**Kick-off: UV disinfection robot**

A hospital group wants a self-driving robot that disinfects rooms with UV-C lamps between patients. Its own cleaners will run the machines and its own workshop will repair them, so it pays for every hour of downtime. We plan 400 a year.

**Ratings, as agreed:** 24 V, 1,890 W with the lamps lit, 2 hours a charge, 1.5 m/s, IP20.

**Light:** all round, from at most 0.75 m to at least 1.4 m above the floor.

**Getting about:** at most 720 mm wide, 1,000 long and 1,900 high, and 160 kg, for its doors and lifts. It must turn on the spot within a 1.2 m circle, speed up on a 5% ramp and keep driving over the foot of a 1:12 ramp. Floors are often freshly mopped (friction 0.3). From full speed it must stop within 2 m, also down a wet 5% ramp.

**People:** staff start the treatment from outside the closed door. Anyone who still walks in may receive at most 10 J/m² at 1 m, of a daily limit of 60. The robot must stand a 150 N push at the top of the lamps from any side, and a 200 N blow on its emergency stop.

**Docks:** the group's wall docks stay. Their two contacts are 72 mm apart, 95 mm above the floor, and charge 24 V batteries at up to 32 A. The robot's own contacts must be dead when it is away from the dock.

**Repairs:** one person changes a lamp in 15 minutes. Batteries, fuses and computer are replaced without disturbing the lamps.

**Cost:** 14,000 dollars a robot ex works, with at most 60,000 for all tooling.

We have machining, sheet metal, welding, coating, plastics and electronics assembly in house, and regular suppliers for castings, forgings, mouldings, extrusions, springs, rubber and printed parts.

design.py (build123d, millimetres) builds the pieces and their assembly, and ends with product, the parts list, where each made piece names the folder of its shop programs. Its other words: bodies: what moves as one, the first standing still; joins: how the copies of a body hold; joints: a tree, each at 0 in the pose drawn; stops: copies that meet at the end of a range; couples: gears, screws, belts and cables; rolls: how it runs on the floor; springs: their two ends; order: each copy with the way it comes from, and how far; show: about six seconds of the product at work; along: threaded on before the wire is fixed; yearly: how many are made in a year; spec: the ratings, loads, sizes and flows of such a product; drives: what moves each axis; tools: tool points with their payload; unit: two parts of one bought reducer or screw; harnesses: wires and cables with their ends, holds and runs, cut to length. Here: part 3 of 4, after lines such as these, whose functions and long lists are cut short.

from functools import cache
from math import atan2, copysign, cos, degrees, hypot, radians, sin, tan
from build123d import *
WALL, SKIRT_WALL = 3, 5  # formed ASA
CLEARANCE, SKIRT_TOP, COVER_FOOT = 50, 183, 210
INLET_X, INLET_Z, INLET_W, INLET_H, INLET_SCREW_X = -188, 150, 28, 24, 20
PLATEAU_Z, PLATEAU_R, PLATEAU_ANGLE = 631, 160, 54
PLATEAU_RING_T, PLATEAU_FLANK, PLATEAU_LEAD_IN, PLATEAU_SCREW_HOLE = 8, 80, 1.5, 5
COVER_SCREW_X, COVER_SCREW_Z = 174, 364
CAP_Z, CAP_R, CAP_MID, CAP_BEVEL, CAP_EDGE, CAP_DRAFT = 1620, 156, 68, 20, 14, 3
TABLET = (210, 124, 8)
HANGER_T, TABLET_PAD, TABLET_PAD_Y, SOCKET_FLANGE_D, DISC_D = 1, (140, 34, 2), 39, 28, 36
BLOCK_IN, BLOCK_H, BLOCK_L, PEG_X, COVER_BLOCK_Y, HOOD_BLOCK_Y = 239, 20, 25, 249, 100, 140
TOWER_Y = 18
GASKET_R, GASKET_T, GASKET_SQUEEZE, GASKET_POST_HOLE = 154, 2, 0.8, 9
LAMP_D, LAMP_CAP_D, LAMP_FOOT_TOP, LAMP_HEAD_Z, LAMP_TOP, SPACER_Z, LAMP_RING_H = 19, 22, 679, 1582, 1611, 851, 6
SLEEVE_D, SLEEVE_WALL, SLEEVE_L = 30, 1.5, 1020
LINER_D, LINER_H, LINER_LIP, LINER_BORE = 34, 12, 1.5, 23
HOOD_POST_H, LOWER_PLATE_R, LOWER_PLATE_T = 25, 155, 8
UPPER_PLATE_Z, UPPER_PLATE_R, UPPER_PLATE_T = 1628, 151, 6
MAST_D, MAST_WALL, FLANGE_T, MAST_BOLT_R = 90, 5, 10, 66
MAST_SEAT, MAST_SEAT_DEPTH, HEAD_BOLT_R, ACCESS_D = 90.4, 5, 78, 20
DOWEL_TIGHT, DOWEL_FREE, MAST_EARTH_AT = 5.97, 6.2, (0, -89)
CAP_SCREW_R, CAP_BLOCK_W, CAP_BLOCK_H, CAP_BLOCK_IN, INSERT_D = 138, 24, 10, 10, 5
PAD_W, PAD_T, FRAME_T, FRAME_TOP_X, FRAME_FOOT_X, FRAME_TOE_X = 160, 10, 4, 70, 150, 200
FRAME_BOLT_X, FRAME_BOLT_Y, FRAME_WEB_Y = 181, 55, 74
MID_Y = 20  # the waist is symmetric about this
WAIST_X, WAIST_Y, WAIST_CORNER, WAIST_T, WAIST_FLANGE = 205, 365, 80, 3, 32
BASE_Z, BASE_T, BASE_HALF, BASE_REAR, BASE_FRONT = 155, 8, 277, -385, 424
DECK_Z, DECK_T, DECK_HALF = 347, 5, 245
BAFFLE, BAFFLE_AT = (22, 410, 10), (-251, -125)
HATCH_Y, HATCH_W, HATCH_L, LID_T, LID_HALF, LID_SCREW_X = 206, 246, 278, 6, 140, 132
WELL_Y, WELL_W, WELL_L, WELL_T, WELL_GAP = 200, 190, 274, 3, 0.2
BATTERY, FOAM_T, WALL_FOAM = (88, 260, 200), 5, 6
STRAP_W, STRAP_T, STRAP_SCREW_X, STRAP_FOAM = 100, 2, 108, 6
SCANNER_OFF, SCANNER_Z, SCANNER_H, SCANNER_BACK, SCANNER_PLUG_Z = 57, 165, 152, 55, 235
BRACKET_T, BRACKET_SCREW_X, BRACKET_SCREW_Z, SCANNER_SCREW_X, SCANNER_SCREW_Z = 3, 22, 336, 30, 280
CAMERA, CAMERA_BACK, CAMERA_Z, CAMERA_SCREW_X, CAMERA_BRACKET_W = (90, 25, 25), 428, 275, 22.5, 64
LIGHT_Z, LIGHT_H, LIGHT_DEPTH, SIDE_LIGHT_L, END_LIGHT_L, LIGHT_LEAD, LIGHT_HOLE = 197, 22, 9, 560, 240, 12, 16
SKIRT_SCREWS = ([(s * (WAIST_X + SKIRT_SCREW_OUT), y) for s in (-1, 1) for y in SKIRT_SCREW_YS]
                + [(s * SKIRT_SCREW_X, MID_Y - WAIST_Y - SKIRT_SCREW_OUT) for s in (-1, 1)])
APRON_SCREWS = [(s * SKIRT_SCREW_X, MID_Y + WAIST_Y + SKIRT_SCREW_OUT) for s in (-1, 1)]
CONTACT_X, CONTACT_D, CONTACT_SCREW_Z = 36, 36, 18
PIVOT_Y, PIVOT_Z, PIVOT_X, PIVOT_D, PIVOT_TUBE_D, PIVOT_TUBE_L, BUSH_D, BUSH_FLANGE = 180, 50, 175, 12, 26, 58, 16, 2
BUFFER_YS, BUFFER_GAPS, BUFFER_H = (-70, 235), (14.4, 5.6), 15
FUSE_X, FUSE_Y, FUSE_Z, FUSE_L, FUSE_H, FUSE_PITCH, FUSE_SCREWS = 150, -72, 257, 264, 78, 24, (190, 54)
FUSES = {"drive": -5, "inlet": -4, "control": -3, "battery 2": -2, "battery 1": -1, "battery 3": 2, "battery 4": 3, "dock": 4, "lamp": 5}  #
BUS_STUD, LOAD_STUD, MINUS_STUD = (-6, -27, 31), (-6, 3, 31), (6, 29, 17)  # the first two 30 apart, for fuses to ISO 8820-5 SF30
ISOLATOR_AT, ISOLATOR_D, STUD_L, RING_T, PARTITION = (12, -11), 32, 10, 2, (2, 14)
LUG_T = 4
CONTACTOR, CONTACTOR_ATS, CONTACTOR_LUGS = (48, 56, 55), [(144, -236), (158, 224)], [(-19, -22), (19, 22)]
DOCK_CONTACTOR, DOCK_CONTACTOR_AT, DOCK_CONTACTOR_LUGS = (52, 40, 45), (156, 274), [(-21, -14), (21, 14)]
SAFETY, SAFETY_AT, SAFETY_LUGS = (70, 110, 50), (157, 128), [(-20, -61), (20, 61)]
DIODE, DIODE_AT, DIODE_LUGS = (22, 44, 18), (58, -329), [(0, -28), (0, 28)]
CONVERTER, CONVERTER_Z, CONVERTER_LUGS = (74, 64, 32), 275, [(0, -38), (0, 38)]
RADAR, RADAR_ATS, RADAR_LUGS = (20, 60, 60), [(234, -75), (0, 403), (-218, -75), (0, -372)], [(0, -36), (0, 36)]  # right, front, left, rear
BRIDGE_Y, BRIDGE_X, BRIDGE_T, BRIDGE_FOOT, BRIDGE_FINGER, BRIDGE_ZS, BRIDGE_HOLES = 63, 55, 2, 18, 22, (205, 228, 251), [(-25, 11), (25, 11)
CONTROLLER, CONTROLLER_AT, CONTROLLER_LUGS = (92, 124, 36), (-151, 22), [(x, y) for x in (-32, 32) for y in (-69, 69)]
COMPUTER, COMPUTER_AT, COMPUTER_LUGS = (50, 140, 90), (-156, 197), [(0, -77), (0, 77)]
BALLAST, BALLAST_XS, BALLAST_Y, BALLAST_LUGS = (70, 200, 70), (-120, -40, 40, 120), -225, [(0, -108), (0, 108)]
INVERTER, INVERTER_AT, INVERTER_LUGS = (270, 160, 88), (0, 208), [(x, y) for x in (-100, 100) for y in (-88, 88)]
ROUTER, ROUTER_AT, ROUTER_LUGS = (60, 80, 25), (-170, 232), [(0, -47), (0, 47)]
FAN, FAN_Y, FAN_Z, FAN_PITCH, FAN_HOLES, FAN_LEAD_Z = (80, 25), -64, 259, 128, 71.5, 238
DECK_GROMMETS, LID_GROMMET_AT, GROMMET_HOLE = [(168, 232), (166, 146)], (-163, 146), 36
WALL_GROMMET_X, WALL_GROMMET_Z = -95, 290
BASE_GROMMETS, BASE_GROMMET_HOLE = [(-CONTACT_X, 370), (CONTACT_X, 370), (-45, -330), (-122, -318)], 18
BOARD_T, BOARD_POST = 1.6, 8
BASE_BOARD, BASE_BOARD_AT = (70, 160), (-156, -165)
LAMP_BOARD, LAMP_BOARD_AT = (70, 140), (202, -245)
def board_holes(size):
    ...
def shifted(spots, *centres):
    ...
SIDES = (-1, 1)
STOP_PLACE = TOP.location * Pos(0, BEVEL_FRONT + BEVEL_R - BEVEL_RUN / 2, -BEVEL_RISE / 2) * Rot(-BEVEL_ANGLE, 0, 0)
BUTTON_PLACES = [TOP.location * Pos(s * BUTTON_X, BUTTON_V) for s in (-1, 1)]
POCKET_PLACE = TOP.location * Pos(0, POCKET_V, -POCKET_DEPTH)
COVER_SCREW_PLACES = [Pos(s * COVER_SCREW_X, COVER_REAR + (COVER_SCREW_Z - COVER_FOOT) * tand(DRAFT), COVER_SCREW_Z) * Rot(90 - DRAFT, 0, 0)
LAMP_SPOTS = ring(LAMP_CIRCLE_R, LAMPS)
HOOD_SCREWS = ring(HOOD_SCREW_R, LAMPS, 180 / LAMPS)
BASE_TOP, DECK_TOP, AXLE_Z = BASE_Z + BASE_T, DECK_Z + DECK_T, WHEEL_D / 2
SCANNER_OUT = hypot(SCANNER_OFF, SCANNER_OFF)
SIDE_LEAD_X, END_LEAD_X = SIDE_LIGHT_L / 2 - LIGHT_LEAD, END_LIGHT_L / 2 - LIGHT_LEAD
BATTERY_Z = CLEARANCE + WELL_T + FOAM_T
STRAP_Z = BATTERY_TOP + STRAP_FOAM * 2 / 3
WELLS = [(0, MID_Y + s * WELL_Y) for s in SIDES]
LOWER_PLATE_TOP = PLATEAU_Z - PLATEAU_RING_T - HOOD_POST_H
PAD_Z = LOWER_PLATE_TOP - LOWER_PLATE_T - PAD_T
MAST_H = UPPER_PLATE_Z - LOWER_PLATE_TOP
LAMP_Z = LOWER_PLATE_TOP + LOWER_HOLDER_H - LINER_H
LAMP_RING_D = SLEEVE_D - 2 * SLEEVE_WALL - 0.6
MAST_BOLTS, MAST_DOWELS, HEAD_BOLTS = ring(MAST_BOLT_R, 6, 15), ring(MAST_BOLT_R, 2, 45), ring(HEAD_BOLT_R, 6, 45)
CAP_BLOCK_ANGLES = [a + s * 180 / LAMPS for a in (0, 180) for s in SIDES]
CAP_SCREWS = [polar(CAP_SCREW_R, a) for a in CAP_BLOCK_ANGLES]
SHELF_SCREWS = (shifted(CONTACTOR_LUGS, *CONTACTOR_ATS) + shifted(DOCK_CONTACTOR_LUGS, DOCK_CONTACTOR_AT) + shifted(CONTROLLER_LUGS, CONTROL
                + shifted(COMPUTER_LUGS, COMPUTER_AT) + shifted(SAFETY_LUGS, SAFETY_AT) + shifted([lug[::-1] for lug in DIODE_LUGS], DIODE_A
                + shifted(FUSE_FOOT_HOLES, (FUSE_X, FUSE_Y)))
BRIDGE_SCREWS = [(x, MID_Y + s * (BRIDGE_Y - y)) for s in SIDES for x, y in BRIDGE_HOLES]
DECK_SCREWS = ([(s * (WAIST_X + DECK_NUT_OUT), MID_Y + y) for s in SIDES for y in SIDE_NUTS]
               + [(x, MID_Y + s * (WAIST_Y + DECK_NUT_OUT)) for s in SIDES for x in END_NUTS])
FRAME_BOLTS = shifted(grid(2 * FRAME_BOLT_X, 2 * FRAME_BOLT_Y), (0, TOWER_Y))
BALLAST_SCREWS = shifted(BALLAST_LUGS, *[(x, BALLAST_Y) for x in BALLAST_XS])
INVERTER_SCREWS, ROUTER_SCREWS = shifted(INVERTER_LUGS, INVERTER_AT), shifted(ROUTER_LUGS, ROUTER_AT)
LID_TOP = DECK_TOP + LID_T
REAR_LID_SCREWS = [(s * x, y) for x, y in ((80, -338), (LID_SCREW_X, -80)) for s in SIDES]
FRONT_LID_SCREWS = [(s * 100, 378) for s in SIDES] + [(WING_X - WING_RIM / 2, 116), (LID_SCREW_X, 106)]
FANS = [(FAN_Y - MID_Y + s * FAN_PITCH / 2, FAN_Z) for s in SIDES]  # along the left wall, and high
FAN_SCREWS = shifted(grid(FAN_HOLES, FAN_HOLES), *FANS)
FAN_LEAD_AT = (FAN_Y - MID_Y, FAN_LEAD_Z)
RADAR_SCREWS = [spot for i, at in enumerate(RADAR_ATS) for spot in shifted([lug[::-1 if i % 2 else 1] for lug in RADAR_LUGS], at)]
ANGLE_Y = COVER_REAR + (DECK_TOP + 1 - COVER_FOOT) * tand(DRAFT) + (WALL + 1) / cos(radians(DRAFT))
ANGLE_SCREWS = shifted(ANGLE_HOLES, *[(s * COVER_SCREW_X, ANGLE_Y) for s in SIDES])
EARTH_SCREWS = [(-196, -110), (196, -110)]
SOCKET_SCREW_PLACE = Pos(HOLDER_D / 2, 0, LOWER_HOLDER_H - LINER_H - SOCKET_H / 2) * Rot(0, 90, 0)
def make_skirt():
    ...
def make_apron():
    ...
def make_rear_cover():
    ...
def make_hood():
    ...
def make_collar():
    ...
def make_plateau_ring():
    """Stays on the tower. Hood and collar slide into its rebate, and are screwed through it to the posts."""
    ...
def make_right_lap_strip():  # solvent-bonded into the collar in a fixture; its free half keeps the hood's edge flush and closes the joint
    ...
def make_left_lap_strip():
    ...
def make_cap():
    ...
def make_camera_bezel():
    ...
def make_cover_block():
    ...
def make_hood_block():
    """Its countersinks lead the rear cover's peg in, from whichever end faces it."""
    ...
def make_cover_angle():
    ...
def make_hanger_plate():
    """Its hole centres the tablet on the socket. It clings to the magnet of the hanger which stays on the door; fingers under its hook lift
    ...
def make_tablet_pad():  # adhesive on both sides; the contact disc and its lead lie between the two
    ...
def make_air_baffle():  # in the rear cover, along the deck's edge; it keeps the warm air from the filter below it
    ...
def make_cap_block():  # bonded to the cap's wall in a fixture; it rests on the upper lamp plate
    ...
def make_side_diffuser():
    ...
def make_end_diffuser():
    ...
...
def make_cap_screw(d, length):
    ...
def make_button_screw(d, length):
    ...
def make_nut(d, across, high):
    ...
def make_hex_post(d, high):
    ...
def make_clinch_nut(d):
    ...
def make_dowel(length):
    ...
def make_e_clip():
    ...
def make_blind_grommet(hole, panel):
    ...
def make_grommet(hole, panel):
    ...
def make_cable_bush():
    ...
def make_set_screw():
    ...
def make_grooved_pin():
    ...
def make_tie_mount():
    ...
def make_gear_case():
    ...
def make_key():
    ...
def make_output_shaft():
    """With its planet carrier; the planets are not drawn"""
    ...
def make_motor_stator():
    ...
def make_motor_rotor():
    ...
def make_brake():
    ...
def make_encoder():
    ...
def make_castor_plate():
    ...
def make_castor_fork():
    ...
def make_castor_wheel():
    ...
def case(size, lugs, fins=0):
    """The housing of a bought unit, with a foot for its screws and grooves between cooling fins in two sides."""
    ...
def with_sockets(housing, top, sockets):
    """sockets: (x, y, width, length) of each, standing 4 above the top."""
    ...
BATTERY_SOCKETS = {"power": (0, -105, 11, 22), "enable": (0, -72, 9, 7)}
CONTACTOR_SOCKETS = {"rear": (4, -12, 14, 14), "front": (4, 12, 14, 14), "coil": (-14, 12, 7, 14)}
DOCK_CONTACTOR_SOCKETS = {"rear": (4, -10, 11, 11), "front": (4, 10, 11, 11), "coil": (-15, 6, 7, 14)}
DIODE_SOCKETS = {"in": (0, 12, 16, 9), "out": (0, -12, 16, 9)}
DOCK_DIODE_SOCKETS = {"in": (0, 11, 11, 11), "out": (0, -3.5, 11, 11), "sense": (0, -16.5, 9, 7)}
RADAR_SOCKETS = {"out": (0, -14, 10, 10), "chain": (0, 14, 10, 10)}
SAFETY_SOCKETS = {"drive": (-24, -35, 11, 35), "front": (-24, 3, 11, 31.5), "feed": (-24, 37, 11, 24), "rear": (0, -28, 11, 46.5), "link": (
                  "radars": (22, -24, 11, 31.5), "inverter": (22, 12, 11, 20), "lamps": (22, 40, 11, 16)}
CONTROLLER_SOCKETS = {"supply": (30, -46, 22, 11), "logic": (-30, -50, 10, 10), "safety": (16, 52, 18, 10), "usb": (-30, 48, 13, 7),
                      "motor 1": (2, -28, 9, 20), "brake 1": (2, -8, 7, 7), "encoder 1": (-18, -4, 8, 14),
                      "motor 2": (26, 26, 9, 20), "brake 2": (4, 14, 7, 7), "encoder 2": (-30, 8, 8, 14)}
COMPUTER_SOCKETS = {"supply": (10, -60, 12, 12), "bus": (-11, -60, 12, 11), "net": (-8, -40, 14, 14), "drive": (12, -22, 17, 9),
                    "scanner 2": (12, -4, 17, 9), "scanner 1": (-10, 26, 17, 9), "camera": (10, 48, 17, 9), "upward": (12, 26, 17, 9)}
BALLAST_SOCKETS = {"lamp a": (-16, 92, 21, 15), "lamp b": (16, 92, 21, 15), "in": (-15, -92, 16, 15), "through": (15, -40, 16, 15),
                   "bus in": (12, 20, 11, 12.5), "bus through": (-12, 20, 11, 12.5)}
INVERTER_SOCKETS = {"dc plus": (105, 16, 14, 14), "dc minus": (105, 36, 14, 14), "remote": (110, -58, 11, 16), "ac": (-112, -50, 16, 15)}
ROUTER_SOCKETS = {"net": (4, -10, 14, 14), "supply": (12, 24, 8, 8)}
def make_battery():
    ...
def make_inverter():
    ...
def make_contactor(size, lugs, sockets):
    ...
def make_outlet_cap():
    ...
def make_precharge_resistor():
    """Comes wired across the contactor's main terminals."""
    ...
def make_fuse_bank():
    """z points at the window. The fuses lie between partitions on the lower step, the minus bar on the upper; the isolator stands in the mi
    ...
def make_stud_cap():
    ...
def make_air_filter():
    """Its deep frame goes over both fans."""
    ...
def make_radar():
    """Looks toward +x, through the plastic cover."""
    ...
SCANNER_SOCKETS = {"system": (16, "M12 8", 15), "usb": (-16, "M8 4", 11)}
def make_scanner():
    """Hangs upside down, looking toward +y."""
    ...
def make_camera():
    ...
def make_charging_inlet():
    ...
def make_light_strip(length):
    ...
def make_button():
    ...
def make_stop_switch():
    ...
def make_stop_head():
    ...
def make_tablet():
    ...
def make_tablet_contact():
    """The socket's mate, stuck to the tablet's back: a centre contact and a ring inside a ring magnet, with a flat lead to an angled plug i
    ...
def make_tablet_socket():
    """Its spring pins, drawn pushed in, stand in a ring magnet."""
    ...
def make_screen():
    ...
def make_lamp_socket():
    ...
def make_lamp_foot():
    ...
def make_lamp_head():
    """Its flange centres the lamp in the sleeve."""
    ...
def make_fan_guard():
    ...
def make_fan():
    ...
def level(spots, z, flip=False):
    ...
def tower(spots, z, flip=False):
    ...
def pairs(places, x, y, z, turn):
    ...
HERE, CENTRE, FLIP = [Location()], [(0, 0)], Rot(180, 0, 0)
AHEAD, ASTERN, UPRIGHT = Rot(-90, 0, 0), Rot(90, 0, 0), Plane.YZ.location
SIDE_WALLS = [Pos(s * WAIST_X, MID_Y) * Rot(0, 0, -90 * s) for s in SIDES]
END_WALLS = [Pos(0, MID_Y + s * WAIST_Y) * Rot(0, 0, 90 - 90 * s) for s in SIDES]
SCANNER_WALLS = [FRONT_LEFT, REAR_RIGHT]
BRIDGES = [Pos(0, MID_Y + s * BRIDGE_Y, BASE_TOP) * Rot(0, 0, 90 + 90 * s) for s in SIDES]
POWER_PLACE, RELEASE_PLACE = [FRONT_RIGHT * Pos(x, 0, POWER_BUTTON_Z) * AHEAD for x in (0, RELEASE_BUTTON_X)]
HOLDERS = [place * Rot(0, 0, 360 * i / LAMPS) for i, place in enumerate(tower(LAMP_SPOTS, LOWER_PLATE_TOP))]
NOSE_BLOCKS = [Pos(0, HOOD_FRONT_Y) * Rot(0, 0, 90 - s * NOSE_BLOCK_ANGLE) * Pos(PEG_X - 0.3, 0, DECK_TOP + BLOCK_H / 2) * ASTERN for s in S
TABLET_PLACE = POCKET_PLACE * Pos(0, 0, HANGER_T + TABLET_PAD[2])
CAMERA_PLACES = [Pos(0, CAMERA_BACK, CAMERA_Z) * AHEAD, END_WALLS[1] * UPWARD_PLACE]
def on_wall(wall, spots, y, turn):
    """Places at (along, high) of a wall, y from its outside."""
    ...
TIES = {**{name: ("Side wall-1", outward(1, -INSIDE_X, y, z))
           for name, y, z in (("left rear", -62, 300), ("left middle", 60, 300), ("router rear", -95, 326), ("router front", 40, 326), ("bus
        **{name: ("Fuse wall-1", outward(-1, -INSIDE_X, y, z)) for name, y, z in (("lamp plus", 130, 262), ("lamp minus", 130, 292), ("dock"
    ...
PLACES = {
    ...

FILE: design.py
    "Safety controller": level([SAFETY_AT], BASE_TOP),
    "Cable bridge": BRIDGES,
    "Bridge screw": level(BRIDGE_SCREWS, BASE_TOP + BRIDGE_T),
    "Motor controller": level([CONTROLLER_AT], BASE_TOP),
    "Computer": level([COMPUTER_AT], BASE_TOP),
    "Shelf screw": level(SHELF_SCREWS, BASE_TOP + LUG_T),

    "Base board": level([BASE_BOARD_AT], BASE_TOP + BOARD_POST),
    "Lamp board": level([LAMP_BOARD_AT], DECK_TOP + BOARD_POST),
    "Board post": level(shifted(board_holes(BASE_BOARD), BASE_BOARD_AT), BASE_TOP) + level(shifted(board_holes(LAMP_BOARD), LAMP_BOARD_AT), DECK_TOP),
    "Board screw": level(shifted(board_holes(BASE_BOARD), BASE_BOARD_AT), BASE_TOP + BOARD_POST + BOARD_T) + level(shifted(board_holes(LAMP_BOARD), LAMP_BOARD_AT), DECK_TOP + BOARD_POST + BOARD_T),
    "Well pad": level(WELLS, CLEARANCE + WELL_T),
    "Wall pad": [Pos(*well, (BATTERY_Z + BASE_Z) / 2) * Rot(0, 0, 90 * i) * Pos(0, (WELL_L, WELL_W)[i % 2] / 2 - WELL_T) * ASTERN for well in WELLS for i in range(4)],
    "Battery": [Pos(x * BATTERY[0] / 2, MID_Y + s * WELL_Y, BATTERY_Z) * Rot(0, 0, 90 - 90 * s) for s in SIDES for x in SIDES],
    "Battery strap": level(WELLS, BASE_TOP),
    "Strap pad": level(WELLS, STRAP_Z - STRAP_FOAM),
    "Strap screw": level(shifted([(s * STRAP_SCREW_X, 0) for s in SIDES], *WELLS), BASE_TOP + STRAP_T),
    "Power button": [POWER_PLACE],
    "Brake release": [RELEASE_PLACE],
    "Skirt": HERE,
    "Apron": HERE,
    "Skirt spacer": level(SKIRT_SCREWS + APRON_SCREWS, BASE_TOP),
    "Skirt screw": level(SKIRT_SCREWS + APRON_SCREWS, SKIRT_TOP),
    "Side light strip": [place * Pos(0, 0, LIGHT_Z) for place in SIDE_WALLS],
    "Side diffuser": [place * Pos(0, 0, LIGHT_Z) for place in SIDE_WALLS],
    "End light strip": [place * Pos(0, 0, LIGHT_Z) for place in END_WALLS],
    "End diffuser": [place * Pos(0, 0, LIGHT_Z) for place in END_WALLS],
    "Light bush": pairs(SIDE_WALLS[:1], SIDE_LEAD_X, 0, LIGHT_Z, ASTERN) + pairs(SIDE_WALLS[1:], SIDE_LEAD_X, 0, LIGHT_Z, ASTERN)[1:] + pairs(END_WALLS, END_LEAD_X, 0, LIGHT_Z, ASTERN)[:3],
    "Fan bush": on_wall(SIDE_WALLS[0], [FAN_LEAD_AT], 0, ASTERN),
    "Scanner seal": [wall * Pos(0, -WAIST_T, SCANNER_PLUG_Z) * ASTERN for wall in SCANNER_WALLS],
    "Scanner bracket": SCANNER_WALLS,
    "Laser scanner": [place * Pos(0, SCANNER_OUT, SCANNER_Z) for place in SCANNER_WALLS],
    "Scanner screw": pairs(SCANNER_WALLS, SCANNER_SCREW_X, SCANNER_OUT - SCANNER_BACK - BRACKET_T, SCANNER_SCREW_Z, ASTERN),
    "Upward bracket": END_WALLS[1:],
    "Camera bracket": [END_WALLS[1] * Pos(0, BRACKET_T)],
    "Depth camera": CAMERA_PLACES,
    "Camera screw": pairs(CAMERA_PLACES, CAMERA_SCREW_X, 0, -BRACKET_T, FLIP),
    "Camera bracket screw": pairs(END_WALLS[1:], BRACKET_SCREW_X, 2 * BRACKET_T, BRACKET_SCREW_Z - 8, AHEAD),
    "Bracket screw": pairs(SCANNER_WALLS, BRACKET_SCREW_X, BRACKET_T, BRACKET_SCREW_Z, AHEAD),
    "Wall grommet": [END_WALLS[1] * Pos(WALL_GROMMET_X, 0, WALL_GROMMET_Z) * ASTERN],
    "Blind grommet": [END_WALLS[0] * Pos(WALL_GROMMET_X, 0, WALL_GROMMET_Z) * ASTERN],
    "Base grommet": level(BASE_GROMMETS, BASE_Z),
    "Gland strip": [Pos(0, 0, BASE_TOP) * Rot(0, 0, a) for a in (180, 0)],
    "Deck": level(CENTRE, DECK_Z),
    "Frame nut": level(FRAME_BOLTS, DECK_Z, True),
    "Deck grommet": level(DECK_GROMMETS, DECK_Z),
    "Deck screw": level(DECK_SCREWS, DECK_TOP),
    "Tie mount": [place for _, place in TIES.values()],
    "Ballast plate": level(CENTRE, DECK_TOP),
    "Lamp ballast": level([(x, BALLAST_Y) for x in BALLAST_XS], LID_TOP),
    "Outlet cap": level(shifted([BALLAST_SOCKETS["through"][:2]], (BALLAST_XS[-1], BALLAST_Y)), LID_TOP + BALLAST[2]),
    "Inverter plate": level(CENTRE, DECK_TOP),
    "Lid grommet": level([LID_GROMMET_AT], DECK_TOP),
    "Inverter": level([INVERTER_AT], LID_TOP),
    "Unit washer": level(BALLAST_SCREWS + INVERTER_SCREWS, LID_TOP + LUG_T),
    "Unit screw": level(BALLAST_SCREWS + INVERTER_SCREWS, LID_TOP + LUG_T + 1),
    "Lid screw": level(REAR_LID_SCREWS + FRONT_LID_SCREWS, LID_TOP),
    "Router": level([ROUTER_AT], LID_TOP),
    "Router screw": level(ROUTER_SCREWS, LID_TOP + LUG_T),
    "Earth screw": level(EARTH_SCREWS, DECK_TOP),
    "Radar": [Pos(*at, DECK_TOP) * Rot(0, 0, 90 * i) for i, at in enumerate(RADAR_ATS)],
    "Radar screw": level(RADAR_SCREWS, DECK_TOP + LUG_T),
    "Fan": on_wall(SIDE_WALLS[0], FANS, 0, AHEAD),
    "Fan guard": on_wall(SIDE_WALLS[0], FANS, FAN[1], AHEAD),
    "Fan screw": on_wall(SIDE_WALLS[0], FAN_SCREWS, FAN[1] + 1, AHEAD),
    "Frame leg": [Pos(0, TOWER_Y, DECK_TOP) * Rot(0, 0, a) for a in (180, 0)],
    "Frame web": [Pos(0, TOWER_Y + s * FRAME_WEB_Y, DECK_TOP) * ASTERN for s in SIDES],
    "Mast pad": tower(CENTRE, PAD_Z),
    "Frame screw": level(FRAME_BOLTS, DECK_TOP + FRAME_T),
    "Lower lamp plate": tower(CENTRE, PAD_Z + PAD_T),
    "Mast foot": tower(CENTRE, LOWER_PLATE_TOP),
    "Mast": tower(CENTRE, LOWER_PLATE_TOP + FLANGE_T - MAST_SEAT_DEPTH),
    "Mast head": tower(CENTRE, UPPER_PLATE_Z - FLANGE_T),
    "Mast dowel": tower(MAST_DOWELS, PAD_Z) + tower(MAST_DOWELS, UPPER_PLATE_Z - FLANGE_T),
    "Mast washer": tower(MAST_BOLTS, LOWER_PLATE_TOP + FLANGE_T),
    "Mast screw": tower(MAST_BOLTS, LOWER_PLATE_TOP + FLANGE_T + 1.6),
    "Tower earth screw": tower([MAST_EARTH_AT], PAD_Z + PAD_T, True),
    "Reflector": [Pos(0, TOWER_Y, LOWER_PLATE_TOP) * Rot(0, 0, a) for a in (0, 180)],
    "Reflector screw": [Pos(0, TOWER_Y, LOWER_PLATE_TOP) * place for z in (FLANGE_T / 2, MAST_H - FLANGE_T / 2) for place in mirror_screw_places(z)],
    "Lower holder": HOLDERS,
    "Lamp socket": tower(LAMP_SPOTS, LAMP_Z),
    "Socket screw": [place * SOCKET_SCREW_PLACE for place in HOLDERS],
    "Sleeve liner": tower(LAMP_SPOTS, LAMP_Z),
    "Lamp foot": tower(LAMP_SPOTS, LAMP_Z),
    "Lamp tube": tower(LAMP_SPOTS, LAMP_FOOT_TOP),
    "Lamp head": tower(LAMP_SPOTS, LAMP_HEAD_Z),
    "Lamp spacer": tower(LAMP_SPOTS, SPACER_Z - 3),
    "Quartz sleeve": tower(LAMP_SPOTS, LAMP_Z + LINER_LIP),
    "Sleeve ring": tower(LAMP_SPOTS, UPPER_PLATE_Z + UPPER_PLATE_T / 2),
    "Upper lamp plate": tower(CENTRE, UPPER_PLATE_Z),
    "Head screw": tower(HEAD_BOLTS, UPPER_PLATE_Z + UPPER_PLATE_T),
    "Cap": tower(CENTRE, CAP_Z),
    "Cap block": [place * Rot(0, 0, a) for place, a in zip(tower(CAP_SCREWS, UPPER_PLATE_Z + UPPER_PLATE_T), CAP_BLOCK_ANGLES)],
    "Cap insert": tower(CAP_SCREWS, UPPER_PLATE_Z + UPPER_PLATE_T, True),
    "Cap screw": tower(CAP_SCREWS, UPPER_PLATE_Z, True),
    "Hood post": tower(HOOD_SCREWS, LOWER_PLATE_TOP),
    "Plateau ring": tower(CENTRE, PLATEAU_Z - PLATEAU_RING_T),
    "Hood": HERE,
    "Collar": HERE,
    "Left lap strip": HERE,
    "Right lap strip": HERE,
    "Drip gasket": tower(CENTRE, PLATEAU_Z - PLATEAU_RING_T - GASKET_T),
    "Hood screw": tower(HOOD_SCREWS, PLATEAU_Z),
    "Hood block": [Pos(s * PEG_X, HOOD_BLOCK_Y, DECK_TOP + BLOCK_H / 2) * Rot(0, 0, 90 - 90 * s) * ASTERN for s in SIDES] + NOSE_BLOCKS,
    "Camera bezel": HERE,
    "Stop switch": [STOP_PLACE],
    "Stop head": [STOP_PLACE],
    "Reset button": BUTTON_PLACES[:1],
    "Arming button": BUTTON_PLACES[1:],
    "Tablet socket": [POCKET_PLACE],
    "Panel nut": [place * Pos(0, 0, -t) * FLIP for place, t in ((POWER_PLACE, WAIST_T), (RELEASE_PLACE, WAIST_T), (STOP_PLACE, WALL + 0.25),
                                                                  (BUTTON_PLACES[0], WALL), (BUTTON_PLACES[1], WALL), (POCKET_PLACE, WALL))],
    "Hanger plate": [POCKET_PLACE],
    "Tablet pad": [POCKET_PLACE * Pos(0, s * TABLET_PAD_Y, HANGER_T) for s in SIDES],
    "Tablet contact": [TABLET_PLACE],
    "Tablet": [TABLET_PLACE],
    "Tablet screen": [TABLET_PLACE * Pos(0, 0, TABLET[2])],
    "Rear cover": HERE,
    "Cover block": [Pos(s * PEG_X, COVER_BLOCK_Y, DECK_TOP + BLOCK_H / 2) * Rot(0, 0, 90 - 90 * s) * ASTERN for s in SIDES],
    "Air baffle": level([BAFFLE_AT], DECK_TOP),
    "Cover peg": pairs(HERE, PEG_X, COVER_BLOCK_Y - 8, DECK_TOP + BLOCK_H / 2, AHEAD),
    "Cover angle": level([(s * COVER_SCREW_X, ANGLE_Y) for s in SIDES], DECK_TOP),
    "Angle nut": [place * Pos(0, 0, -WALL - 2) * FLIP for place in COVER_SCREW_PLACES],
    "Angle screw": level(ANGLE_SCREWS, DECK_TOP + 2),
    "Cover screw": COVER_SCREW_PLACES,
}


def copies(name, piece):
    return [place * piece for place in PLACES[name]]


if __name__ == "__main__":
    assembly = Compound(children=[
        *copies("Base plate", make_base_plate()),  # Base plate
        *copies("Battery well", make_battery_well()),  # Battery well
        *copies("Side wall", make_side_wall()),  # Side wall
        *copies("Fuse wall", make_fuse_wall()),  # Fuse wall
        *copies("End wall", make_end_wall()),  # End wall
        *copies("Corner wall", make_corner_wall()),  # Corner wall
        *copies("Blank wall", make_blank_wall()),  # Blank wall
        *copies("Button wall", make_button_wall()),  # Button wall
        *copies("Pivot cheek", make_pivot_cheek()),  # Pivot cheek
        *copies("Contact plate", make_contact_plate()),  # Contact plate
        *copies("Deck nut", make_clinch_nut(6)),  # Deck nut
        *copies("Bracket nut", make_clinch_nut(4)),  # Bracket nut
        *copies("Converter nut", make_clinch_nut(4)),  # Converter nut
        *copies("Carrier arm", make_carrier_arm()),  # Carrier arm
        *copies("Spring tab", make_spring_tab()),  # Spring tab
        *copies("Pivot tube", make_pivot_tube()),  # Pivot tube
        *copies("Pivot bush", hollow([(BUSH_D + 0.04, -14, 0), (22, 0, BUSH_FLANGE)], [(PIVOT_D, -14, BUSH_FLANGE)])),  # Pivot bush
        *copies("Pivot pin", make_pivot_pin()),  # Pivot pin
        *copies("Pivot clip", make_e_clip()),  # Pivot clip
        *copies("Spring seat", make_spring_seat()),  # Spring seat
        *copies("Seat screw", make_cap_screw(5, 20)),  # Seat screw
        *copies("Drive spring", make_drive_spring()),  # Drive spring
        *copies("Buffer", turned((20, -BUFFER_H, 0), (6, 0, 8))),  # Buffer
        *copies("Gear case", make_gear_case()),  # Gear case
        *copies("Output shaft", make_output_shaft()),  # Output shaft
        *copies("Output bearing", tube(35, 17.04, 10)),  # Output bearing
        *copies("Shaft seal", tube(30, 17.04, 6)),  # Shaft seal
        *copies("Sun pinion", turned((12, -66, -44))),  # Sun pinion
        *copies("Motor stator", make_motor_stator()),  # Motor stator
        *copies("Motor rotor", make_motor_rotor()),  # Motor rotor
        *copies("Rotor bearing", tube(22, 8.04, 7)),  # Rotor bearing
        *copies("Motor brake", make_brake()),  # Motor brake
        *copies("Motor encoder", make_encoder()),  # Motor encoder
        *copies("Wheel hub", make_wheel_hub()),  # Wheel hub
        *copies("Wheel tread", make_wheel_tread()),  # Wheel tread
        *copies("Wheel key", make_key()),  # Wheel key
        *copies("Wheel washer", tube(22, 6.6, 2)),  # Wheel washer
        *copies("Wheel lock washer", tube(10.8, 6.5, 1.8)),  # Wheel lock washer
        *copies("Wheel screw", make_cap_screw(6, 16)),  # Wheel screw
        *copies("Gearmotor screw", make_cap_screw(5, 16)),  # Gearmotor screw
        *copies("Castor plate", make_castor_plate()),  # Castor plate
        *copies("Castor fork", make_castor_fork()),  # Castor fork
        *copies("Castor wheel", make_castor_wheel()),  # Castor wheel
        *copies("Castor washer", tube(18, 8.4, 2)),  # Castor washer
        *copies("Castor screw", make_cap_screw(8, 14)),  # Castor screw
        *copies("Contact block", make_contact_block()),  # Contact block
        *copies("Charge contact", make_charge_contact()),  # Charge contact
        *copies("Contact nut", make_nut(6, 10, 5.2)),  # Contact nut
        *copies("Contact screw", make_cap_screw(5, 20)),  # Contact screw
        *copies("Charging inlet", make_charging_inlet()),  # Charging inlet
        *copies("Inlet screw", make_button_screw(3, 10)),  # Inlet screw
        *copies("Inlet diode", with_sockets(case(DIODE, DIODE_LUGS), DIODE[2], DIODE_SOCKETS)),  # Inlet diode
        *copies("Dock diode", with_sockets(case(DIODE, DIODE_LUGS), DIODE[2], DOCK_DIODE_SOCKETS)),  # Dock diode
        *copies("Converter", case(CONVERTER, CONVERTER_LUGS, 3)),  # Converter
        *copies("Converter screw", make_cap_screw(4, 10)),  # Converter screw
        *copies("Fuse bracket", make_fuse_bracket()),  # Fuse bracket
        *copies("Bank screw", make_button_screw(4, 10)),  # Bank screw
        *copies("Fuse bank", make_fuse_bank()),  # Fuse bank
        *copies("Stud cap", make_stud_cap()),  # Stud cap
        *copies("Fuse cover", make_fuse_cover()),  # Fuse cover
        *copies("Fuse cover screw", make_button_screw(4, 6)),  # Fuse cover screw
        *copies("Air filter", make_air_filter()),  # Air filter
        *copies("Contactor", make_contactor(CONTACTOR, CONTACTOR_LUGS, CONTACTOR_SOCKETS)),  # Contactor
        *copies("Precharge resistor", make_precharge_resistor()),  # Precharge resistor
        *copies("Dock contactor", make_contactor(DOCK_CONTACTOR, DOCK_CONTACTOR_LUGS, DOCK_CONTACTOR_SOCKETS)),  # Dock contactor
        *copies("Safety controller", with_sockets(case(SAFETY, SAFETY_LUGS), SAFETY[2], SAFETY_SOCKETS)),  # Safety controller
        *copies("Cable bridge", make_cable_bridge()),  # Cable bridge
        *copies("Bridge screw", make_cap_screw(4, 8)),  # Bridge screw
        *copies("Motor controller", with_sockets(case(CONTROLLER, CONTROLLER_LUGS, 3), CONTROLLER[2], CONTROLLER_SOCKETS)),  # Motor controller
        *copies("Computer", with_sockets(case(COMPUTER, COMPUTER_LUGS, 9), COMPUTER[2], COMPUTER_SOCKETS)),  # Computer
        *copies("Shelf screw", make_cap_screw(4, 10)),  # Shelf screw
        *copies("Base board", make_base_board()),  # Base board
        *copies("Lamp board", make_lamp_board()),  # Lamp board
        *copies("Board post", make_hex_post(3, BOARD_POST)),  # Board post
        *copies("Board screw", make_button_screw(3, 6)),  # Board screw
        *copies("Well pad", make_well_pad()),  # Well pad
        *copies("Wall pad", make_wall_pad()),  # Wall pad
        *copies("Battery", make_battery()),  # Battery
        *copies("Battery strap", make_battery_strap()),  # Battery strap
        *copies("Strap pad", make_strap_pad()),  # Strap pad
        *copies("Strap screw", make_cap_screw(6, 10)),  # Strap screw
        *copies("Power button", make_button()),  # Power button
        *copies("Brake release", make_button()),  # Brake release
        *copies("Skirt", make_skirt()),  # Skirt
        *copies("Apron", make_apron()),  # Apron
        *copies("Skirt spacer", make_skirt_spacer()),  # Skirt spacer
        *copies("Skirt screw", make_button_screw(5, 25)),  # Skirt screw
        *copies("Side light strip", make_light_strip(SIDE_LIGHT_L)),  # Side light strip
        *copies("Side diffuser", make_side_diffuser()),  # Side diffuser
        *copies("End light strip", make_light_strip(END_LIGHT_L)),  # End light strip
        *copies("End diffuser", make_end_diffuser()),  # End diffuser
        *copies("Light bush", make_cable_bush()),  # Light bush
        *copies("Fan bush", make_cable_bush()),  # Fan bush
        *copies("Scanner seal", make_scanner_seal()),  # Scanner seal
        *copies("Scanner bracket", make_scanner_bracket()),  # Scanner bracket
        *copies("Laser scanner", make_scanner()),  # Laser scanner
        *copies("Scanner screw", make_cap_screw(5, 10)),  # Scanner screw
        *copies("Upward bracket", make_upward_bracket()),  # Upward bracket
        *copies("Camera bracket", make_camera_bracket()),  # Camera bracket
        *copies("Depth camera", make_camera()),  # Depth camera
        *copies("Camera screw", make_cap_screw(3, 8)),  # Camera screw
        *copies("Camera bracket screw", make_cap_screw(4, 12)),  # Camera bracket screw
        *copies("Bracket screw", make_cap_screw(4, 8)),  # Bracket screw
        *copies("Wall grommet", make_grommet(GROMMET_HOLE, WAIST_T)),  # Wall grommet
        *copies("Blind grommet", make_blind_grommet(GROMMET_HOLE, WAIST_T)),  # Blind grommet
        *copies("Base grommet", make_grommet(BASE_GROMMET_HOLE, BASE_T)),  # Base grommet
        *copies("Gland strip", make_gland_strip()),  # Gland strip
        *copies("Deck", make_deck()),  # Deck
        *copies("Frame nut", make_clinch_nut(8)),  # Frame nut
        *copies("Deck grommet", make_grommet(GROMMET_HOLE, DECK_T)),  # Deck grommet
        *copies("Deck screw", make_cap_screw(6, 12)),  # Deck screw
        *copies("Tie mount", make_tie_mount()),  # Tie mount
        *copies("Ballast plate", make_ballast_plate()),  # Ballast plate
        *copies("Lamp ballast", with_sockets(case(BALLAST, BALLAST_LUGS, 5), BALLAST[2], BALLAST_SOCKETS)),  # Lamp ballast
        *copies("Outlet cap", make_outlet_cap()),  # Outlet cap
        *copies("Inverter plate", make_inverter_plate()),  # Inverter plate
        *copies("Lid grommet", make_grommet(GROMMET_HOLE, LID_T)),  # Lid grommet
        *copies("Inverter", make_inverter()),  # Inverter
        *copies("Unit washer", tube(9, 4.3, 1)),  # Unit washer
        *copies("Unit screw", make_cap_screw(4, 10)),  # Unit screw
        *copies("Lid screw", make_cap_screw(4, 10)),  # Lid screw
        *copies("Router", with_sockets(case(ROUTER, ROUTER_LUGS), ROUTER[2], ROUTER_SOCKETS)),  # Router
        *copies("Router screw", make_cap_screw(4, 10)),  # Router screw
        *copies("Earth screw", make_cap_screw(4, 6)),  # Earth screw
        *copies("Radar", make_radar()),  # Radar
        *copies("Radar screw", make_cap_screw(4, 8)),  # Radar screw
        *copies("Fan", make_fan()),  # Fan
        *copies("Fan guard", make_fan_guard()),  # Fan guard
        *copies("Fan screw", make_cap_screw(4, 30)),  # Fan screw
        *copies("Frame leg", make_frame_leg()),  # Frame leg
        *copies("Frame web", make_frame_web()),  # Frame web
        *copies("Mast pad", make_mast_pad()),  # Mast pad
        *copies("Frame screw", make_cap_screw(8, 16)),  # Frame screw
        *copies("Lower lamp plate", make_lower_lamp_plate()),  # Lower lamp plate
        *copies("Mast foot", make_mast_foot()),  # Mast foot
        *copies("Mast", make_mast()),  # Mast
        *copies("Mast head", make_mast_head()),  # Mast head
        *copies("Mast dowel", make_dowel(24)),  # Mast dowel
        *copies("Mast washer", tube(16, 8.4, 1.6)),  # Mast washer
        *copies("Mast screw", make_cap_screw(8, 30)),  # Mast screw
        *copies("Tower earth screw", make_cap_screw(4, 16)),  # Tower earth screw
        *copies("Reflector", make_reflector()),  # Reflector
        *copies("Reflector screw", make_button_screw(3, 8)),  # Reflector screw
        *copies("Lower holder", make_lower_holder()),  # Lower holder
        *copies("Lamp socket", make_lamp_socket()),  # Lamp socket
        *copies("Socket screw", make_set_screw()),  # Socket screw
        *copies("Sleeve liner", make_sleeve_liner()),  # Sleeve liner
        *copies("Lamp foot", make_lamp_foot()),  # Lamp foot
        *copies("Lamp tube", tube(LAMP_D, LAMP_D - 2.4, LAMP_HEAD_Z - LAMP_FOOT_TOP)),  # Lamp tube
        *copies("Lamp head", make_lamp_head()),  # Lamp head
        *copies("Lamp spacer", tube(LAMP_RING_D, LAMP_D, LAMP_RING_H)),  # Lamp spacer
        *copies("Quartz sleeve", tube(SLEEVE_D, SLEEVE_D - 2 * SLEEVE_WALL, SLEEVE_L)),  # Quartz sleeve
        *copies("Sleeve ring", make_sleeve_ring()),  # Sleeve ring
        *copies("Upper lamp plate", make_upper_lamp_plate()),  # Upper lamp plate
        *copies("Head screw", make_cap_screw(6, 16)),  # Head screw
        *copies("Cap", make_cap()),  # Cap
        *copies("Cap block", make_cap_block()),  # Cap block
        *copies("Cap insert", hollow([(INSERT_D, -8, 0)], [(4, -8, 0)])),  # Cap insert
        *copies("Cap screw", make_button_screw(4, 12)),  # Cap screw
        *copies("Hood post", make_hex_post(4, HOOD_POST_H)),  # Hood post
        *copies("Plateau ring", make_plateau_ring()),  # Plateau ring
        *copies("Hood", make_hood()),  # Hood
        *copies("Collar", make_collar()),  # Collar
        *copies("Left lap strip", make_left_lap_strip()),  # Left lap strip
        *copies("Right lap strip", make_right_lap_strip()),  # Right lap strip
        *copies("Drip gasket", make_drip_gasket()),  # Drip gasket
        *copies("Hood screw", make_button_screw(4, 14)),  # Hood screw
        *copies("Hood block", make_hood_block()),  # Hood block
        *copies("Camera bezel", make_camera_bezel()),  # Camera bezel
        *copies("Stop switch", make_stop_switch()),  # Stop switch
        *copies("Stop head", make_stop_head()),  # Stop head
        *copies("Reset button", make_button()),  # Reset button
        *copies("Arming button", make_button()),  # Arming button
        *copies("Tablet socket", make_tablet_socket()),  # Tablet socket
        *copies("Panel nut", make_nut(22, 25, 3)),  # Panel nut
        *copies("Hanger plate", make_hanger_plate()),  # Hanger plate
        *copies("Tablet pad", make_tablet_pad()),  # Tablet pad

        *copies("Tablet contact", make_tablet_contact()),  # Tablet contact
        *copies("Tablet", make_tablet()),  # Tablet
        *copies("Tablet screen", make_screen()),  # Tablet screen
        *copies("Rear cover", make_rear_cover()),  # Rear cover
        *copies("Cover block", make_cover_block()),  # Cover block
        *copies("Air baffle", make_air_baffle()),  # Air baffle
        *copies("Cover peg", make_grooved_pin()),  # Cover peg
        *copies("Cover angle", make_cover_angle()),  # Cover angle
        *copies("Angle nut", make_clinch_nut(5)),  # Angle nut
        *copies("Angle screw", make_button_screw(4, 6)),  # Angle screw
        *copies("Cover screw", make_button_screw(5, 10)),  # Cover screw
    ])


def place_of(copy):
    name, _, n = copy.rpartition("-")
    return PLACES[name][int(n) - 1]


def point_of(place, local=(0, 0, 0)):
    return [round(v, 2) for v in (place * Pos(*local)).position]


def way_of(place, local=(0, 0, 1)):
    return [round(v, 5) + 0.0 for v in (place * Pos(*local)).position - place.position]


# ======== Wiring
# Battery rail, 24 V (21 to 29.4), 114 A at most: four packs, each through its own 40 A fuse, then the isolator and the plus bar. Minus is neither fused nor switched.
# The isolator's auxiliary contact closes the packs' enable loop: with it off, each pack's BMS opens its output, and every stud of the fuse bank is dead.
# The inlet charges through a diode (20 A fuse), the dock through a diode and the dock contactor in series (40 A fuse): either of these keeps the bare discs dead.
# That contactor's coil is fed from the discs, by the diode's fused sense outlet. It closes only on a live dock, even with the robot off or the packs empty, and falls
# when the dock is gone. The base board reads the discs' voltage and the mirror contact, can hold the coil off, and so proves diode and contactor at each undocking.
# Drive rail, 24 V, 25 A: 30 A fuse, contactor 1, the motor controller's bridges; from there phases, brake and encoder of each motor.
# Lamp rail, 1740 W, 73 A at 24 V and 83 A at 21 V: 125 A fuse, contactor 2, inverter (90%); 230 V, 7 A looped through four twin ballasts (92%); four cores to each lamp.
# A 100 ohm resistor across each of these two contactors keeps the capacitors behind it charged; bridges and inverter are enabled only once it has closed.
# Earth: from the inverter to each ballast, to the deck, and from there to lamp plate and mast; the coats are masked under the rings.
# Control rail, 21 to 29.4 V, 6 A: 7.5 A fuse, the base board's load switch; from there the computer (own fuse) and the converter. The power button, held for a second,
# turns the switch on and the board holds it. The board lets go at 21 V, or on a second press once the computer has halted; nothing then draws current.
# Regulated rail, 24 V +-2%, 3.8 A from the converter; each behind a fuse of its own: the safety controller (with scanners, radars, main coils and lamp board),
# the motor controller's logic with encoders and brakes, and lights, fans and router. The lamp board feeds the buttons' lights and, at 5 V, the tablet.
# The safety controller alone drives contactors 1 and 2, both torque-off channels and the inverter's enable. It starts nothing unless the mirror contacts and the
# inverter's AC-off contact show that each did open.
# - The stop button's two contacts, the charging plug's pilot and the brake release each latch a stop. Only a press and release of Reset clears it, as after power-on.
# - Arming strikes nothing: it allows one start in the next 2 minutes. The operator leaves, hangs the tablet on the shut door and starts the run from there (START).
#   The sounder (WARN) then pulses for 8 s, and the lamps strike only if the radars have found nobody for all that time.
# - Four radars, 140 degrees each, watch all round to 9 m through the covers, standing or driving. Two chains bring their paired outputs (RIGHT, AROUND) to the controller,
#   which puts the lamps out within 0.2 s of a person: 8 J/m2 at 1 m, against a daily limit of 60.
# - The heartbeat (ALIVE) runs only while the tablet repeats that it hangs still on its door. Its loss, any stop, either output of any radar or scanner, or 30 minutes
#   puts the lamps out until they are armed and started anew.
# - It picks one of the scanners' four fields by the wheels' speed and the lamps. Dark: the robot's own outline under 0.1 m/s (for docking), 0.5 m ahead to 0.5 m/s,
#   2 m ahead to 1.5 m/s. Lit: 0.5 m ahead and 0.4 m all round, to 0.5 m/s. From 1.5 m/s it stops in 1.1 m on a mopped floor (friction 0.3), in 1.6 m down a wet 5% ramp.
# - On a trip it calls HALT, the motors brake into the batteries, and it watches the speed fall. At rest, or as soon as the speed lags its ramp by 0.1 s, torque goes off
#   and the brakes close (0.25 m more). Contactor 1 opens for latched stops only. The sounder also sounds for 2 s before the robot moves off.
# The brake release is fed ahead of the load switch and opens both brakes with the robot off. The shutdown at 21 V leaves about 5 Ah: 6 hours of that.
# One RS-485 bus, a twisted pair in every harness, joins computer, boards, safety controller and ballasts. The ballasts strike in turn and report each lamp's current.
# The fans draw air through the filter and blow it in through the left wall, so that the chassis stands under pressure and every leak blows outward.
# It rises through the deck between inverter and ballasts, and leaves between the covers and the deck's other three sides.

SCANNER_NETS = "+24V GND {0}1 {0}2 FIELD_A1 FIELD_A2 FIELD_B1 FIELD_B2"
CONTACTOR_NETS = "{0}_COIL GND {0}_TEST {0}_OPEN"
DRIVE_NETS = "HALT STO1 STO2 GND DRIVE_FAULT LEFT_A LEFT_B RIGHT_A RIGHT_B"
RADAR_NETS = "+24V GND {0}1 {0}2"
ENABLE_NETS = "ENABLE_OUT ENABLE_IN"
# The ends that share one plug of a board, with their nets in the order of its pins
SWITCH_NETS = {"power": "FREE24 PRESSED", "release": "FREE24 RELEASE"}
CONTROL_NETS = {"safety": "SAFE24 GND BUS_A BUS_B PILOT RELEASE", "dock coil": "DOCK24 DOCK_COIL DOCK_OPEN GND", "dock sense": "DOCK24 GND"}
HOOD_NETS = {"stop": "TEST1 STOP1 TEST2 STOP2", "reset": "+24V RESET RESET_LED", "arm": "+24V ARM ARM_LED", "tablet": "+5V GND"}
# Each board's plugs: JST series, place on the board, nets by pin. No two are alike, but for those of the lights and of the fans.
BASE_PLUGS = {
    "J1": ("VH", 27, 8, "VBAT GND"), "J11": ("VH", 27, -14, "GND REG24 GND VSW"), "J2": ("XH", 28, 25, " ".join(SWITCH_NETS.values())),
    "J5": ("XH", 28, 52, " ".join(CONTROL_NETS.values())), "J10": ("ZH", 28, -36, "PILOT24 PILOT"), "J8": ("XH", 28, -58, "+24V LED2 GND"),
    "J6": ("PH", -28, 60, "LOGIC24 GND RELEASE GND"), "J3": ("XH", -28, 42, "PC24 GND"), "J4": ("PH", -28, 24, "BUS_A BUS_B GND"),
    "J9": ("PH", -28, -16, "+24V GND"), "J7": ("XH", -28, -52, "+24V LED1 GND"), "J12": ("EH", -14, 70, "+24V FAN"), "J13": ("EH", -4, 70, "+24V FAN")}
LAMP_PLUGS = {
    "J1": ("XH", 28, 42, "+24V GND BUS_A BUS_B TEST1 STOP1 TEST2 STOP2 RESET ARM ALIVE START WARN"), "J2": ("XH", 28, -38, " ".join(HOOD_NETS.values())),
    "J3": ("XH", -28, 18, "BUS_A BUS_B GND")}
COLOURS = {**dict.fromkeys(("+24V", "VBAT", "REG24", "SAFE24", "LOGIC24", "PC24"), "red"), "VSW": "orange", "+5V": "orange", "GND": "black"}
SIGNAL_COLOURS = ["brown", "white", "green", "yellow", "grey", "violet", "blue", "pink", "orange"]
# Free lengths along each harness's runs
LENGTHS = {
    "Battery 1": [270], "Battery 2": [200], "Battery 3": [305], "Battery 4": [235], "Drive fuse": [125], "Drive feed": [200, 155, 145, 115, 95], "Lamp fuse": [80, 119],
    "Lamp plus": [345], "Lamp minus": [71, 375], "Pack enable": [170, 120, 90, 220, 120], "Dock feed": [140, 73, 165, 180, 240, 135], "Dock plus": [205], "Dock link": [125, 115],
    "Inlet": [67, 220, 85], "Converter": [155], "Radars": [340, 195, 255, 130, 245], "Left radar": [245, 140, 130, 255], "Rear radar": [220, 220, 200], "Fan 1": [120], "Fan 2": [130],
    "Inlet fuse": [68, 280], "Control feed": [270, 115, 210], "Motor 1": [235], "Brake 1": [270], "Encoder 1": [345], "Motor 2": [420], "Brake 2": [395],
    "Encoder 2": [395], "Drive logic": [145], "Control": [178, 148, 115, 185, 150, 130, 125, 100, 125, 170], "Front scanner": [160, 115, 125, 220],
    "Rear safety": [185, 130, 200, 155], "Torque off": [115, 115, 110], "Lamp coil": [120], "Inverter remote": [325], "Charger pilot": [305],
    "Board link": [290, 115, 175], "Hood": [115, 135, 140, 120, 135, 155, 140, 110, 415], "Left light": [95], "Rear light": [150], "Left light out": [65],
    "Front light": [65], "Rear light out": [65], "Right light": [62], "Computer feed": [160, 130, 125], "Drive data": [230], "Serial bus": [140, 130, 105], "Upward camera data": [325],
    "Camera data": [265], "Front scanner data": [205], "Rear scanner data": [195, 130, 150, 115, 235], "Network": [265], "Router feed": [215, 140, 310],
    "Mains": [180, 280, 215], "Mains loop 1": [110], "Mains loop 2": [110], "Mains loop 3": [110], "Ballast bus": [150], "Bus loop 1": [85], "Bus loop 2": [85],
    "Bus loop 3": [85], "Earth bond": [295], "Tower earth": [175, 170], "Lamp 1": [260], "Lamp 2": [165, 195], "Lamp 3": [385],
    "Lamp 4": [165, 195], "Lamp 5": [260], "Lamp 6": [185], "Lamp 7": [170], "Lamp 8": [185],
}


def plug(board, ref, **words):
    return {"board": board, "ref": ref, **words}


def end(copy, by, at, out=(0, 0, 1), row=(1, 0, 0), **words):
    place = place_of(copy)
    return {"on": copy, "by": by, "at": point_of(place, at), "out": way_of(place, out), "row": way_of(place, row), **words}


def socket(copy, name, by, **words):
    size, sockets = {"Battery": (BATTERY, BATTERY_SOCKETS), "Contactor": (CONTACTOR, CONTACTOR_SOCKETS), "Motor controller": (CONTROLLER, CONTROLLER_SOCKETS),
                     "Computer": (COMPUTER, COMPUTER_SOCKETS), "Lamp ballast": (BALLAST, BALLAST_SOCKETS), "Inverter": (INVERTER, INVERTER_SOCKETS),
                     "Router": (ROUTER, ROUTER_SOCKETS), "Safety controller": (SAFETY, SAFETY_SOCKETS), "Dock contactor": (DOCK_CONTACTOR, DOCK_CONTACTOR_SOCKETS),
                     "Inlet diode": (DIODE, DIODE_SOCKETS), "Dock diode": (DIODE, DOCK_DIODE_SOCKETS), "Radar": (RADAR, RADAR_SOCKETS)}[copy.rpartition("-")[0]]
    x, y, w, l = sockets[name]
    return end(copy, by, (x, y, size[2] + 4), row=(1, 0, 0) if w > l else (0, 1, 0), keyed=f"marker sleeve '{name}'", **words)


def stud(name, spot, out=(0, 1, 0), **words):
    return end("Fuse bank-1", "ring M6", (FUSE_PITCH * FUSES[name] + spot[0], *spot[1:]), out, (0, 0, 1), **words)


def fuse(name):
    """Plus on a fuse's stud, minus on the bar above it."""
    plus, minus = stud(name, LOAD_STUD), stud(name, MINUS_STUD)
    return stud(name, (0, MINUS_STUD[1], (LOAD_STUD[2] + MINUS_STUD[2]) / 2), pins={"1": plus["at"], "2": minus["at"]})


def light(copy, x):
    return end(copy, "lead", (x, 0, 0), (0, -1, 0), (0, 0, 1), pitch=2)


def inline(mount, s, mate):
    """One half of the plug pair between two strips' leads, tied inside a corner wall."""
    return end(tie_mount(mount), "JST SM 3", (0, 0, 8.5), (s, 0, 0), (0, 1, 0), mates=mate)


def scanner(n, name):
    x, by, _ = SCANNER_SOCKETS[name]
    return end(f"Laser scanner-{n}", by, (x, -SCANNER_BACK - 8, SCANNER_PLUG_Z - SCANNER_Z), (0, -1, 0))


def tail(copy, length, by="screw"):
    return end(copy, by, (0, 0, -length), (0, 0, -1), pitch=5)


def single(net, size, amps, a="a.1", b="b.1"):
    return [[net, a, b, f"{size} {COLOURS.get(net, 'red')}", amps]]


def pair(size, amps, plus="VBAT"):
    return single(plus, size, amps) + single("GND", size, amps, "a.2", "b.2")


def cores(nets, amps, size="AWG22", a="a", b="b", skip=0):
    return [[net, f"{a}.{skip + i + 1}", f"{b}.{i + 1}", f"{size} {COLOURS.get(net, SIGNAL_COLOURS[i % len(SIGNAL_COLOURS)])}", amps] for i, net in enumerate(nets.split())]


def branches(start, nets, loads):
    """The wires from one plug to several ends; loads: amps and size for each."""
    wires = []
    for (name, some), (amps, size) in zip(nets.items(), loads):
        wires += cores(some, amps, size, start, name, len(wires))
    return wires


def tie_mount(name):
    return f"Tie mount-{list(TIES).index(name) + 1}"


def harness(name, after, ends, runs, bundle=6, **content):
    """A run lists ends, tie mounts and points, and may end with its cover; the free lengths are set in."""
    lengths, holds, laid = iter(LENGTHS.get(name, ())), {}, []
    for run in runs:
        cover = run[-1] if run[-1] not in ends and run[-1] not in TIES else None
        stops, via = run[:-1] if cover else run, []
        for i, stop in enumerate(stops):
            via.append(stop)
            if isinstance(stop, str) and stop in TIES:
                holds[stop] = {"tie": tie_mount(stop), "at": point_of(TIES[stop][1], (0, 0, 5 + bundle / 2)), "along": way_of(TIES[stop][1], (1, 0, 0))}
            if isinstance(stop, str) and i < len(stops) - 1:
                via.append(next(lengths, 0))
        laid.append({"via": via, "cover": cover} if cover else via)
    return {"name": name, "after": after, "ends": ends, "holds": holds, "runs": laid, **content}


def lead(name, after, a, b, way, cover=None, bundle=6, **content):
    return harness(name, after, {"a": a, "b": b}, [["a", *way, "b"] + [cover] * bool(cover)], bundle, **content)


def arch(name, after, a, b, top, over=(), **words):
    """A lead that rises from one end, runs across at a height and drops into the other."""
    p, q = Vector(*a["at"][:2], top), Vector(*b["at"][:2], top)
    inward = (q - p).normalized() * min(35, (q - p).length / 2 - 3)
    return lead(name, after, a, b, [tuple(round(v) for v in point) for point in (p + inward, *[(*spot, top) for spot in over], q - inward)], **words)


def ready_made(kind, d, amps):
    return [{"kind": kind, "d": d, "from": "a", "to": "b", "amps": amps}]


def mains(amps):
    return [[net, f"a.{i + 1}", f"b.{i + 1}", f"1.5 mm2 flex 600 V {colour}", amps * (net != "PE")] for i, (net, colour) in enumerate((("L", "brown"), ("N", "blue"), ("PE", "green-yellow")))]


IN_BASE, ON_DECK, AT_TOWER, IN_HOOD = "Camera bracket screw-2", tie_mount("right leg"), "@lower plate", tie_mount("hood rear")
BASE, UPPER, DRIVER, PC, GUARD = "Base board-1", "Lamp board-1", "Motor controller-1", "Computer-1", "Safety controller-1"
ENCODER_NETS = "+5V GND HALL_U HALL_V HALL_W ENC_A ENC_B"
PACK_WIRE, DRIVE_WIRE, LAMP_WIRE, DOCK_WIRE, INLET_WIRE = ("AWG8 silicone", 29), ("6 mm2 silicone", 25), ("35 mm2 silicone", 83), ("10 mm2 silicone", 32), ("4 mm2 silicone", 16)
EITHER = "like its twin in supply and pin order; swapped, both still work"
HARNESSES = [
    # Power
    *[arch(f"Battery {n}", IN_BASE, socket(f"Battery-{n}", "power", "XT90"), fuse(f"battery {n}"), 326, [(44, -58)] * (n == 1), wires=pair(*PACK_WIRE)) for n in range(1, 5)],
    lead("Drive fuse", IN_BASE, stud("drive", LOAD_STUD), socket("Contactor-1", "front", "ferrule"), [(166, -211, 298)], wires=single("VBAT", *DRIVE_WIRE)),
    harness("Drive feed", IN_BASE, {"plus": socket("Contactor-1", "rear", "ferrule"), "minus": stud("drive", MINUS_STUD), "b": socket(DRIVER, "supply", "XT90")},
            [["plus", (146, -240, 274), (138, -205, 280), (134, -150, 251), "drive"], ["minus", (153, -183, 319), (136, -172, 292), (137, -145, 257), "drive"],
             ["drive", (130, -60, 251), (100, -34, 251), "drive right", "drive left", (-102, -27, 258), "b"]], 9,
            wires=single("VDRIVE", *DRIVE_WIRE, "plus.1") + single("GND", *DRIVE_WIRE, "minus.1", "b.2")),
    lead("Lamp fuse", IN_BASE, stud("lamp", LOAD_STUD, (1, 0, 0)), socket("Contactor-2", "rear", "ferrule"), ["lamp plus", (180, 188, 268)], bundle=10, wires=single("VBAT", *LAMP_WIRE)),
    lead("Lamp plus", ON_DECK, socket("Contactor-2", "front", "ferrule", after=IN_BASE), socket("Inverter-1", "dc plus", "ferrule"),
         [(161, 230, DECK_Z), (166, 226, 455), (136, 224, 492)], wires=single("VLAMP", *LAMP_WIRE)),
    lead("Lamp minus", IN_BASE, stud("lamp", MINUS_STUD, (1, 0, 0)), socket("Inverter-1", "dc minus", "ferrule", after=ON_DECK),
         ["lamp minus", (182, 205, 294), (175, 234, DECK_Z), (172, 242, 455), (138, 244, 494)], bundle=10, wires=single("GND", *LAMP_WIRE)),
    harness("Pack enable", IN_BASE, {"a": end("Fuse bank-1", "lead", (ISOLATOR_AT[0], FUSE_H / 2, 8), (0, 1, 0), pitch=2),
                                     **{f"pack {n}": socket(f"Battery-{n}", "enable", "JST XH 2") for n in range(1, 5)}},
            [["a", (142, -64, 314), (100, -92, 292), (58, -108, 288), "pack 2"], ["pack 2", (25, -108, 286), (-25, -108, 286), "pack 1"],
             ["a", (146, -56, 313), (139, -36, 288), "enable", (112, 50, 296), (62, 132, 292), "pack 4"], ["pack 4", (25, 148, 286), (-25, 148, 286), "pack 3"]], 3,
            wires=[wire for a, b in (("a", "pack 2"), ("pack 2", "pack 1"), ("a", "pack 4"), ("pack 4", "pack 3")) for wire in cores(ENABLE_NETS, 0.01, "AWG26", a, b)]),
    harness("Dock feed", IN_BASE, {"fuse": fuse("dock"), "plus": socket("Dock contactor-1", "rear", "ferrule"),
                                   "minus": end("Contact nut-1", "ring M6", (0, 0, 5.2), (0, 1, 0), (0, 0, 1), after="Contact nut-1")},
            [["fuse", (180, 55, 326), "dock", "dock branch"], ["dock branch", (186, 252, 312), (163, 263, 265), "plus"],
             ["dock branch", (188, 285, 318), "corner minus", (70, 368, 302), (-12, 372, 286), "dock minus", (*BASE_GROMMETS[0], BASE_TOP), (-CONTACT_X, 396, 134), "minus"]], 10,
            wires=single("VBAT", *DOCK_WIRE, "fuse.1", "plus.1") + single("GND", *DOCK_WIRE, "fuse.2", "minus.1")),
    lead("Dock plus", IN_BASE, end("Contact nut-2", "ring M6", (0, 0, 5.2), (0, 1, 0), (0, 0, 1), after="Contact nut-2"), socket("Dock diode-1", "in", "ferrule"),
         [(CONTACT_X, 396, 134), (*BASE_GROMMETS[1], BASE_TOP), (30, 369, 205), (50, 369, 228)], wires=single("VDOCK", *DOCK_WIRE)),
    lead("Dock link", IN_BASE, socket("Dock diode-1", "out", "ferrule"), socket("Dock contactor-1", "front", "ferrule"),
         [(88, 372, 240), (112, 373, 264), "corner plus", (166, 305, 258)], bundle=7, wires=single("VLINK", *DOCK_WIRE)),
    lead("Inlet", IN_BASE, end("Charging inlet-1", "lead", (INLET_W / 2 + 2, -3, -18), (1, 0, 0), (0, 0, 1), pitch=6), socket("Inlet diode-1", "in", "ferrule", pitch=8),
         ["inlet under", (-70, -355, 130), (*BASE_GROMMETS[2], BASE_Z), (-40, -332, 222), "inlet wall", (38, -330, 228)], bundle=9, wires=pair(*INLET_WIRE, "VCHARGE")),
    lead("Inlet fuse", IN_BASE, socket("Inlet diode-1", "out", "ferrule", pitch=8), fuse("inlet"), ["inlet up", (85, -325, 310), (125, -275, 326), (162, -200, 326)],
         bundle=9, wires=pair(*INLET_WIRE)),
    lead("Control feed", IN_BASE, fuse("control"), plug(BASE, "J1"),
         [(150, -142, 322), (116, -125, 295), (110, -75, 238), (92, -38, 228), "feed right", "feed left", (-95, -40, 230), (-110, -80, 240), (-120, -140, 238)], bundle=5, wires=pair("AWG18", 6)),
    lead("Converter", IN_BASE, end("Converter-1", "lead", (-20, 0, CONVERTER[2]), (0, 0, 1), (0, 1, 0), pitch=3), plug(BASE, "J11"), [(-122, -245, 256), (-127, -195, 240)],
         wires=cores(BASE_PLUGS["J11"][3], 4.5, "AWG18")),
